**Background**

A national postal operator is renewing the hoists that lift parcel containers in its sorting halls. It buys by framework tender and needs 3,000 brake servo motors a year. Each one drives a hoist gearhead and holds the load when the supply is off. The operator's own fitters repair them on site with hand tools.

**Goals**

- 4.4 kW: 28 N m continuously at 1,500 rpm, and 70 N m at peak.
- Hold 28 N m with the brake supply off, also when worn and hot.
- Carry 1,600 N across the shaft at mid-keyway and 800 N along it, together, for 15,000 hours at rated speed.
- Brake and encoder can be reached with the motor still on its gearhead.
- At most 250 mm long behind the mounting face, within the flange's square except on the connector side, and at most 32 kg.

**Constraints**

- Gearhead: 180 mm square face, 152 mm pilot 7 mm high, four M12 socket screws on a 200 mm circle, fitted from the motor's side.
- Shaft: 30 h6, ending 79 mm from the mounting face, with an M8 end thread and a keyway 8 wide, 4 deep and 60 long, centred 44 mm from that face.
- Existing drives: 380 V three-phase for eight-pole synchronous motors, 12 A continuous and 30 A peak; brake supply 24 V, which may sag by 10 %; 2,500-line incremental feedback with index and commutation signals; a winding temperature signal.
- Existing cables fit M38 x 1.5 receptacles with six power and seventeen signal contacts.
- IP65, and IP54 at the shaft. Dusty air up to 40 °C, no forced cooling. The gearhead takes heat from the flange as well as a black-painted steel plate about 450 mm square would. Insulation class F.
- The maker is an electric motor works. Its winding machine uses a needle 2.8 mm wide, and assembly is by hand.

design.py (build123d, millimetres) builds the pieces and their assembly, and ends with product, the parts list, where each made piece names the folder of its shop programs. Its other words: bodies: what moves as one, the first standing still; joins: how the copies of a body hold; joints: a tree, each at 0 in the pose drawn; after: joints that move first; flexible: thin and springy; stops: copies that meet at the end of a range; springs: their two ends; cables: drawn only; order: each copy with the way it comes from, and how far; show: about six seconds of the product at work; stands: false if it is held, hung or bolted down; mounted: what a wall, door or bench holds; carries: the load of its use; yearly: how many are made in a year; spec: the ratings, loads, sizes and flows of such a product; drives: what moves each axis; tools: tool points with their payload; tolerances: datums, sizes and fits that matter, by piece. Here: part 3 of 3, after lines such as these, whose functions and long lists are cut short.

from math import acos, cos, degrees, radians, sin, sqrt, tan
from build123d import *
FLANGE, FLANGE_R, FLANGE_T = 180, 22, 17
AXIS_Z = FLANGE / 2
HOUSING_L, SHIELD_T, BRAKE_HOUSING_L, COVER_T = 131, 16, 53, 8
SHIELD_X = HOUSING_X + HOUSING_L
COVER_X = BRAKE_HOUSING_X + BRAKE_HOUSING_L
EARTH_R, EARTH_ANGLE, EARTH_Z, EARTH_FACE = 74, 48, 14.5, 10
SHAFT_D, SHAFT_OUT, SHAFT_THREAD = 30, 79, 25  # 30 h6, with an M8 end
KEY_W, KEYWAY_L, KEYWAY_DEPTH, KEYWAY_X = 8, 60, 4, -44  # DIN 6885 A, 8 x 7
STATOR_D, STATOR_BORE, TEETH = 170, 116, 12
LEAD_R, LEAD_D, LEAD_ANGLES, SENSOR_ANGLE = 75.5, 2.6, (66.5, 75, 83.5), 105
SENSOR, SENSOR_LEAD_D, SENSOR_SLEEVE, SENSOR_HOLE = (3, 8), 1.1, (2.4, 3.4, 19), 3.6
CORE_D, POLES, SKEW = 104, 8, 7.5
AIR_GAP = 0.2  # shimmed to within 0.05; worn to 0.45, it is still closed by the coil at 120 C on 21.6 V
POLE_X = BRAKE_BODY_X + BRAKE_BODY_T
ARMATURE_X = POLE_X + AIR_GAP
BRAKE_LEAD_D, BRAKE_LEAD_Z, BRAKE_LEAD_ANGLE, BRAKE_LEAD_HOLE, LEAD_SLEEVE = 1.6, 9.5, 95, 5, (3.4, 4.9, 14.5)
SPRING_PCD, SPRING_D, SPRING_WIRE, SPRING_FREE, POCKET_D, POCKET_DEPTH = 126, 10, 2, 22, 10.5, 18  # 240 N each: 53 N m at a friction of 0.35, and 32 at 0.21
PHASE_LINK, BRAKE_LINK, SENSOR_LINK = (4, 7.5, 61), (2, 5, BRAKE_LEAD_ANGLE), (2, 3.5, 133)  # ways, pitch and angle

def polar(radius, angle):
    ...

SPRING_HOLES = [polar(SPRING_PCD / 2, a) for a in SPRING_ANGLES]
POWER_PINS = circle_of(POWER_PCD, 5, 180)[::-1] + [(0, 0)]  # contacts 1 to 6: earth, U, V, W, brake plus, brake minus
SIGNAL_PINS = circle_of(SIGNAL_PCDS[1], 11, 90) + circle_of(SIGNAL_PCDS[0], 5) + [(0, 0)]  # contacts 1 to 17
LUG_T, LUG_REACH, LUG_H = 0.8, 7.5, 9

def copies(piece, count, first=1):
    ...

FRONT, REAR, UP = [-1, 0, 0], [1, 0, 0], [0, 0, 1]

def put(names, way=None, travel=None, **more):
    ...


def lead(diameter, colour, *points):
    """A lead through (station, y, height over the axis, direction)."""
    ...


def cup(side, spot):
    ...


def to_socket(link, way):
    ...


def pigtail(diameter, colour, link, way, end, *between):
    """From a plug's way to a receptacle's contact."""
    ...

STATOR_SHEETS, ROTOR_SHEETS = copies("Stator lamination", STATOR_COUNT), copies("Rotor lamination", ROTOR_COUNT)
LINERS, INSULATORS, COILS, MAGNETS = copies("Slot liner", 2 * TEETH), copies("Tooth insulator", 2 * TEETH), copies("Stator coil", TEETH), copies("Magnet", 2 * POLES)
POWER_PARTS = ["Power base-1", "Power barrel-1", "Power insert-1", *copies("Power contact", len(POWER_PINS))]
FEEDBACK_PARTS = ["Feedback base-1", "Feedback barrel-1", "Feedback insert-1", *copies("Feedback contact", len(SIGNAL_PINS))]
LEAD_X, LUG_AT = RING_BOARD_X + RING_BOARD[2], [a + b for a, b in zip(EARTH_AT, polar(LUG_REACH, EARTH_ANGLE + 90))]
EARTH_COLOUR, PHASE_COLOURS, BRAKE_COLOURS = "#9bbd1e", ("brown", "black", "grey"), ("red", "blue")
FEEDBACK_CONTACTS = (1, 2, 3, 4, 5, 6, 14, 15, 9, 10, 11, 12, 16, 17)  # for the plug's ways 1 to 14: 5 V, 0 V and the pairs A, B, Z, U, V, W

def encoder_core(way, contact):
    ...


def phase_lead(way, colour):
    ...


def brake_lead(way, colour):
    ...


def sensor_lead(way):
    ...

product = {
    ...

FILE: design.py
    "joints": [
        {"name": "shaft", "type": "hinge", "on": "frame", "moves": "rotor", "at": [0, 0, AXIS_Z], "axis": FRONT, "after": {"brake release": AIR_GAP}},
        {"name": "brake release", "type": "slide", "on": "frame", "moves": "armature", "at": [ARMATURE_X, 0, AXIS_Z], "axis": FRONT, "range": [0, AIR_GAP]},
    ],
    "stops": [
        {"joint": "brake release", "at": 0, "between": ["Armature-1", "Brake lining-1"]},
        {"joint": "brake release", "at": AIR_GAP, "between": ["Armature-1", "Brake body-1"]},
    ],
    "springs": [{"copy": name, "from": ["frame", [POLE_X - POCKET_DEPTH, y, AXIS_Z + z]], "to": ["armature", [ARMATURE_X, y, AXIS_Z + z]]}
                for name, (y, z) in zip(copies("Brake spring", 6), SPRING_HOLES)],
    "drives": [{"joint": "shaft", "by": ["Stator coil-1", "Magnet-1"], "rated": 28, "peak": 70, "speed": 9000, "brake": True}],
    "tools": [{"on": "Shaft-1", "at": [KEYWAY_X, 0, AXIS_Z], "payload_kg": 163}],
    # Rails, all fed and fused by the drive in its own cabinet:
    #   380 V, three phases, 11.9 A rated, 29.75 A peak: power contacts 2, 3, 4 - phase plug and socket, ways 2, 3, 4 - leads U, V, W (brown, black, grey) - ring board - four coils a phase, in star
    #   earth: power contact 1 - phase plug and socket, way 1 - green-yellow lead - lug on the rear shield
    #   24 V, 1.5 A, from the drive's brake relay with its suppressor: power contacts 5, 6 - brake plug and socket - red and blue leads - brake coil
    #   5 V, 0.2 A: feedback contacts 1, 2 - loom - encoder plug - encoder board, whose line drivers return six pairs on 3 to 6, 9 to 12 and 14 to 17
    #   temperature input: feedback contacts 7, 8 - sensor plug and socket - two white leads, sleeved through the ring board - sensor in the end winding, by which the drive cuts out
    # The drive's stop button cuts the phases and the 24 V, and the springs then apply the brake.
    # The receptacles are wired to their four plugs on the bench, and come on and off with the brake housing.
    "cables": [
        lead(LEAD_D, EARTH_COLOUR, (SHIELD_X + EARTH_Z + LUG_H - 1, *LUG_AT, REAR), (POLE_X - 10, *LUG_AT, REAR), *to_socket(PHASE_LINK, 0)),
        *[phase_lead(way, colour) for way, colour in enumerate(PHASE_COLOURS, 1)],
        *[brake_lead(way, colour) for way, colour in enumerate(BRAKE_COLOURS)],
        *[sensor_lead(way) for way in range(2)],
        pigtail(LEAD_D, EARTH_COLOUR, PHASE_LINK, 0, cup(1, POWER_PINS[0]), (194, 38, 71, [-0.8, -0.9, 1])),
        pigtail(LEAD_D, PHASE_COLOURS[0], PHASE_LINK, 1, cup(1, POWER_PINS[1]), (198, 34.5, 73, [-0.4, -0.8, 1])),
        pigtail(LEAD_D, PHASE_COLOURS[1], PHASE_LINK, 2, cup(1, POWER_PINS[2]), (199, 28, 73, [-0.6, -1, 0.6])),
        pigtail(LEAD_D, PHASE_COLOURS[2], PHASE_LINK, 3, cup(1, POWER_PINS[3]), (193, 19.5, 75.5, [-1, -0.6, 0.8])),
        pigtail(BRAKE_LEAD_D, BRAKE_COLOURS[0], BRAKE_LINK, 0, cup(1, POWER_PINS[4]), (196.5, 11.5, 77, [-1, 0.6, 0.6]), (188.5, 17, 77, [-1, 1, -0.1])),
        pigtail(BRAKE_LEAD_D, BRAKE_COLOURS[1], BRAKE_LINK, 1, cup(1, POWER_PINS[5]), (199, 16, 74.5, [-0.5, 1, 0.4])),
        pigtail(SENSOR_LEAD_D, "white", SENSOR_LINK, 1, cup(-1, SIGNAL_PINS[6]), (195.5, -39, 70, [-0.3, 0.8, 1])),
        pigtail(SENSOR_LEAD_D, "white", SENSOR_LINK, 0, cup(-1, SIGNAL_PINS[7]), (198.5, -35, 74, [-0.1, 0.7, 1])),
        *[encoder_core(way, contact) for way, contact in enumerate(FEEDBACK_CONTACTS)],
    ],
    "order": [
        put("Stator housing-1"),
        {"group": "stator", "steps": [
            put(STATOR_SHEETS[0]), *[put(name, REAR, 5) for name in STATOR_SHEETS[1:]],
            put(LINERS, REAR, 95), put(INSULATORS[:TEETH], REAR, 10), put(INSULATORS[TEETH:], FRONT, 10),
            put(COILS, in_place="wound"), put("Temperature sensor-1", REAR, 15), put("Ring board-1", REAR, 10), put("Sensor sleeve-1", REAR, 10), put("Potting-1", in_place="poured")]},
        put("@stator", REAR, 120), put("Stator key-1", REAR, 30),  # the shrink fit opens the housing's rear register, so that bore is sized last, on the stator's bore
        {"group": "front shield", "steps": [put("Front shield-1"), put("Lip seal-1", REAR, 35), put("Front dowel-1", REAR, 25), put("O-ring-1", REAR, 15)]},
        {"group": "rotor", "steps": [
            put("Shaft-1"), put("Balance ring-1", REAR, 160), *[put(name, REAR, 160) for name in ROTOR_SHEETS], put("Balance ring-2", REAR, 70),
            *[put(name, [0, *polar(1, 360 / POLES * k + (k // POLES - 0.5) * SKEW)], 20) for k, name in enumerate(MAGNETS)],
            put("Magnet band-1", in_place="wound"), put("Bearing retainer-1", FRONT, 120),
            put(["Front bearing inner-1", "Front bearing outer-1"], FRONT, 115), put("Front circlip-1", in_place="opened"),
            put(["Rear bearing inner-1", "Rear bearing outer-1"], REAR, 60),
            put("@front shield", FRONT, 115), put(copies("Seal washer", 3), FRONT, 20), put(copies("Retainer screw", 3), FRONT, 45)]},
        put("@rotor", FRONT, 190), put(copies("Front screw", 8), FRONT, 45),
        {"group": "rear shield", "steps": [put("Rear shield-1"), put("Rear dowel-1", REAR, 35), put("Lead grommet-1", REAR, 15),
                                           put("Stator O-ring-1", FRONT, 10), put("O-ring-2", REAR, 10), put("Wave washer-1", FRONT, 25)]},
        put("@rear shield", REAR, 65), put(copies("Shield screw", 4), REAR, 45), put("Earth lug-1", REAR, 15), put("Lock washer-1", REAR, 15), put("Earth screw-1", REAR, 20),
        put("Hub key-1", path=[[0, 0, 4.2], [45, 0, 0]]), put("Brake hub-1", REAR, 45), put("Rear circlip-1", in_place="opened"),
        {"group": "brake magnet", "steps": [put("Brake body-1"), put("Brake coil-1", REAR, 22), put("Lead sleeve-1", [0, *polar(1, BRAKE_LEAD_ANGLE)], 16), put(copies("Brake spring", 6), REAR, 22),
                                            put(copies("Brake shim", 3), REAR, 5), put(copies("Brake spacer", 3), REAR, 5), put("Armature-1", REAR, 16)]},
        put("@brake magnet", REAR, 45),
        {"group": "friction disc", "steps": [put("Disc carrier-1"), put("Brake lining-1", REAR, 5)]},  # in the lining's mould
        put("@friction disc", REAR, 16), put("Counter plate-1", REAR, 10), put(copies("Brake screw", 3), REAR, 60),
        put("Dust ring-1", REAR, 30),  # once a feeler gauge has proved the air gap
        put(["Phase socket-1", "Brake socket-1", "Sensor socket-1"], REAR, 10), put(copies("Socket screw", 6), REAR, 20),
        {"group": "code wheel", "steps": [put("Encoder shaft-1"), put("Code disc-1", REAR, 5)]},  # with its index in line with the dog
        {"group": "encoder board", "steps": [put("Encoder board-1"), put("Encoder header-1", REAR, 5)]},
        {"group": "encoder", "steps": [
            put("Encoder body-1"), *[put([f"Encoder bearing inner-{k}", f"Encoder bearing outer-{k}"], REAR, 20) for k in (1, 2)],
            put("@code wheel", REAR, 22), put("Spring mount-1", REAR, 15), put(copies("Mount screw", 2), REAR, 12),
            put("@encoder board", REAR, 5), put("Encoder cap-1", REAR, 6), put(copies("Board screw", 3), REAR, 15)]},
        put("@encoder", REAR, 20), put("Lock washer-2", REAR, 12), put("Centre screw-1", REAR, 25), put("Blind grommet-1", REAR, 5), put(copies("Wing screw", 2), REAR, 16),
        {"group": "brake housing", "steps": [put("Brake housing-1"), put(copies("Receptacle gasket", 2), UP, 5), put(POWER_PARTS, UP, 15), put(FEEDBACK_PARTS, UP, 45), put(copies("Receptacle screw", 8), UP, 40)]},
        put("@brake housing", REAR, 60), put(copies("Housing screw", 4), REAR, 95),
        put(["Phase plug-1", "Brake plug-1", "Sensor plug-1"], REAR, 10), put("Encoder plug-1", UP, 10), put("Cable clip-1", REAR, 15), put("Clip screw-1", REAR, 15),
        {"group": "cover", "steps": [put("End cover-1"), put("O-ring-3", FRONT, 10)]},
        put("@cover", REAR, 12), put(copies("Cover screw", 4), REAR, 20),
        put(copies("Dust cap", 2), UP, 20), put(["Rating label-1", "Sticker-1"], UP, 5),
    ],
    "show": [
        {"move": {"brake release": AIR_GAP}, "seconds": 0.4},
        {"move": {"shaft": 90}, "seconds": 0.7},
        {"move": {"shaft": -90}, "seconds": 0.9},
        {"move": {"shaft": 990}, "seconds": 2.4, "steady": True},
        {"move": {"shaft": 720}, "seconds": 1.2},
        {"move": {"brake release": 0}, "seconds": 0.4},
    ],
    "stands": False,
    "mounted": ["Front shield-1"],
    "carries": [{"on": ["Shaft-1"], "newtons": 1600}, {"on": ["Shaft-1"], "newtons": 800, "way": REAR}],
    "spec": {
        "grams": 28600,
        "size": [COVER_X + COVER_T + SHAFT_OUT, FLANGE, None],
        "volts": 380, "watts": 4400, "ip": 65,  # IP54 at the shaft
        "mates": [["Front shield-1", "PCD 200"], ["Shaft-1", "M8"]],
        "loads": [{"joint": "shaft", "newton_metres": 70}, {"on": "Shaft-1", "newtons": 1600, "way": [0, 0, -1], "at": [KEYWAY_X, 0, AXIS_Z]}],
    },
}
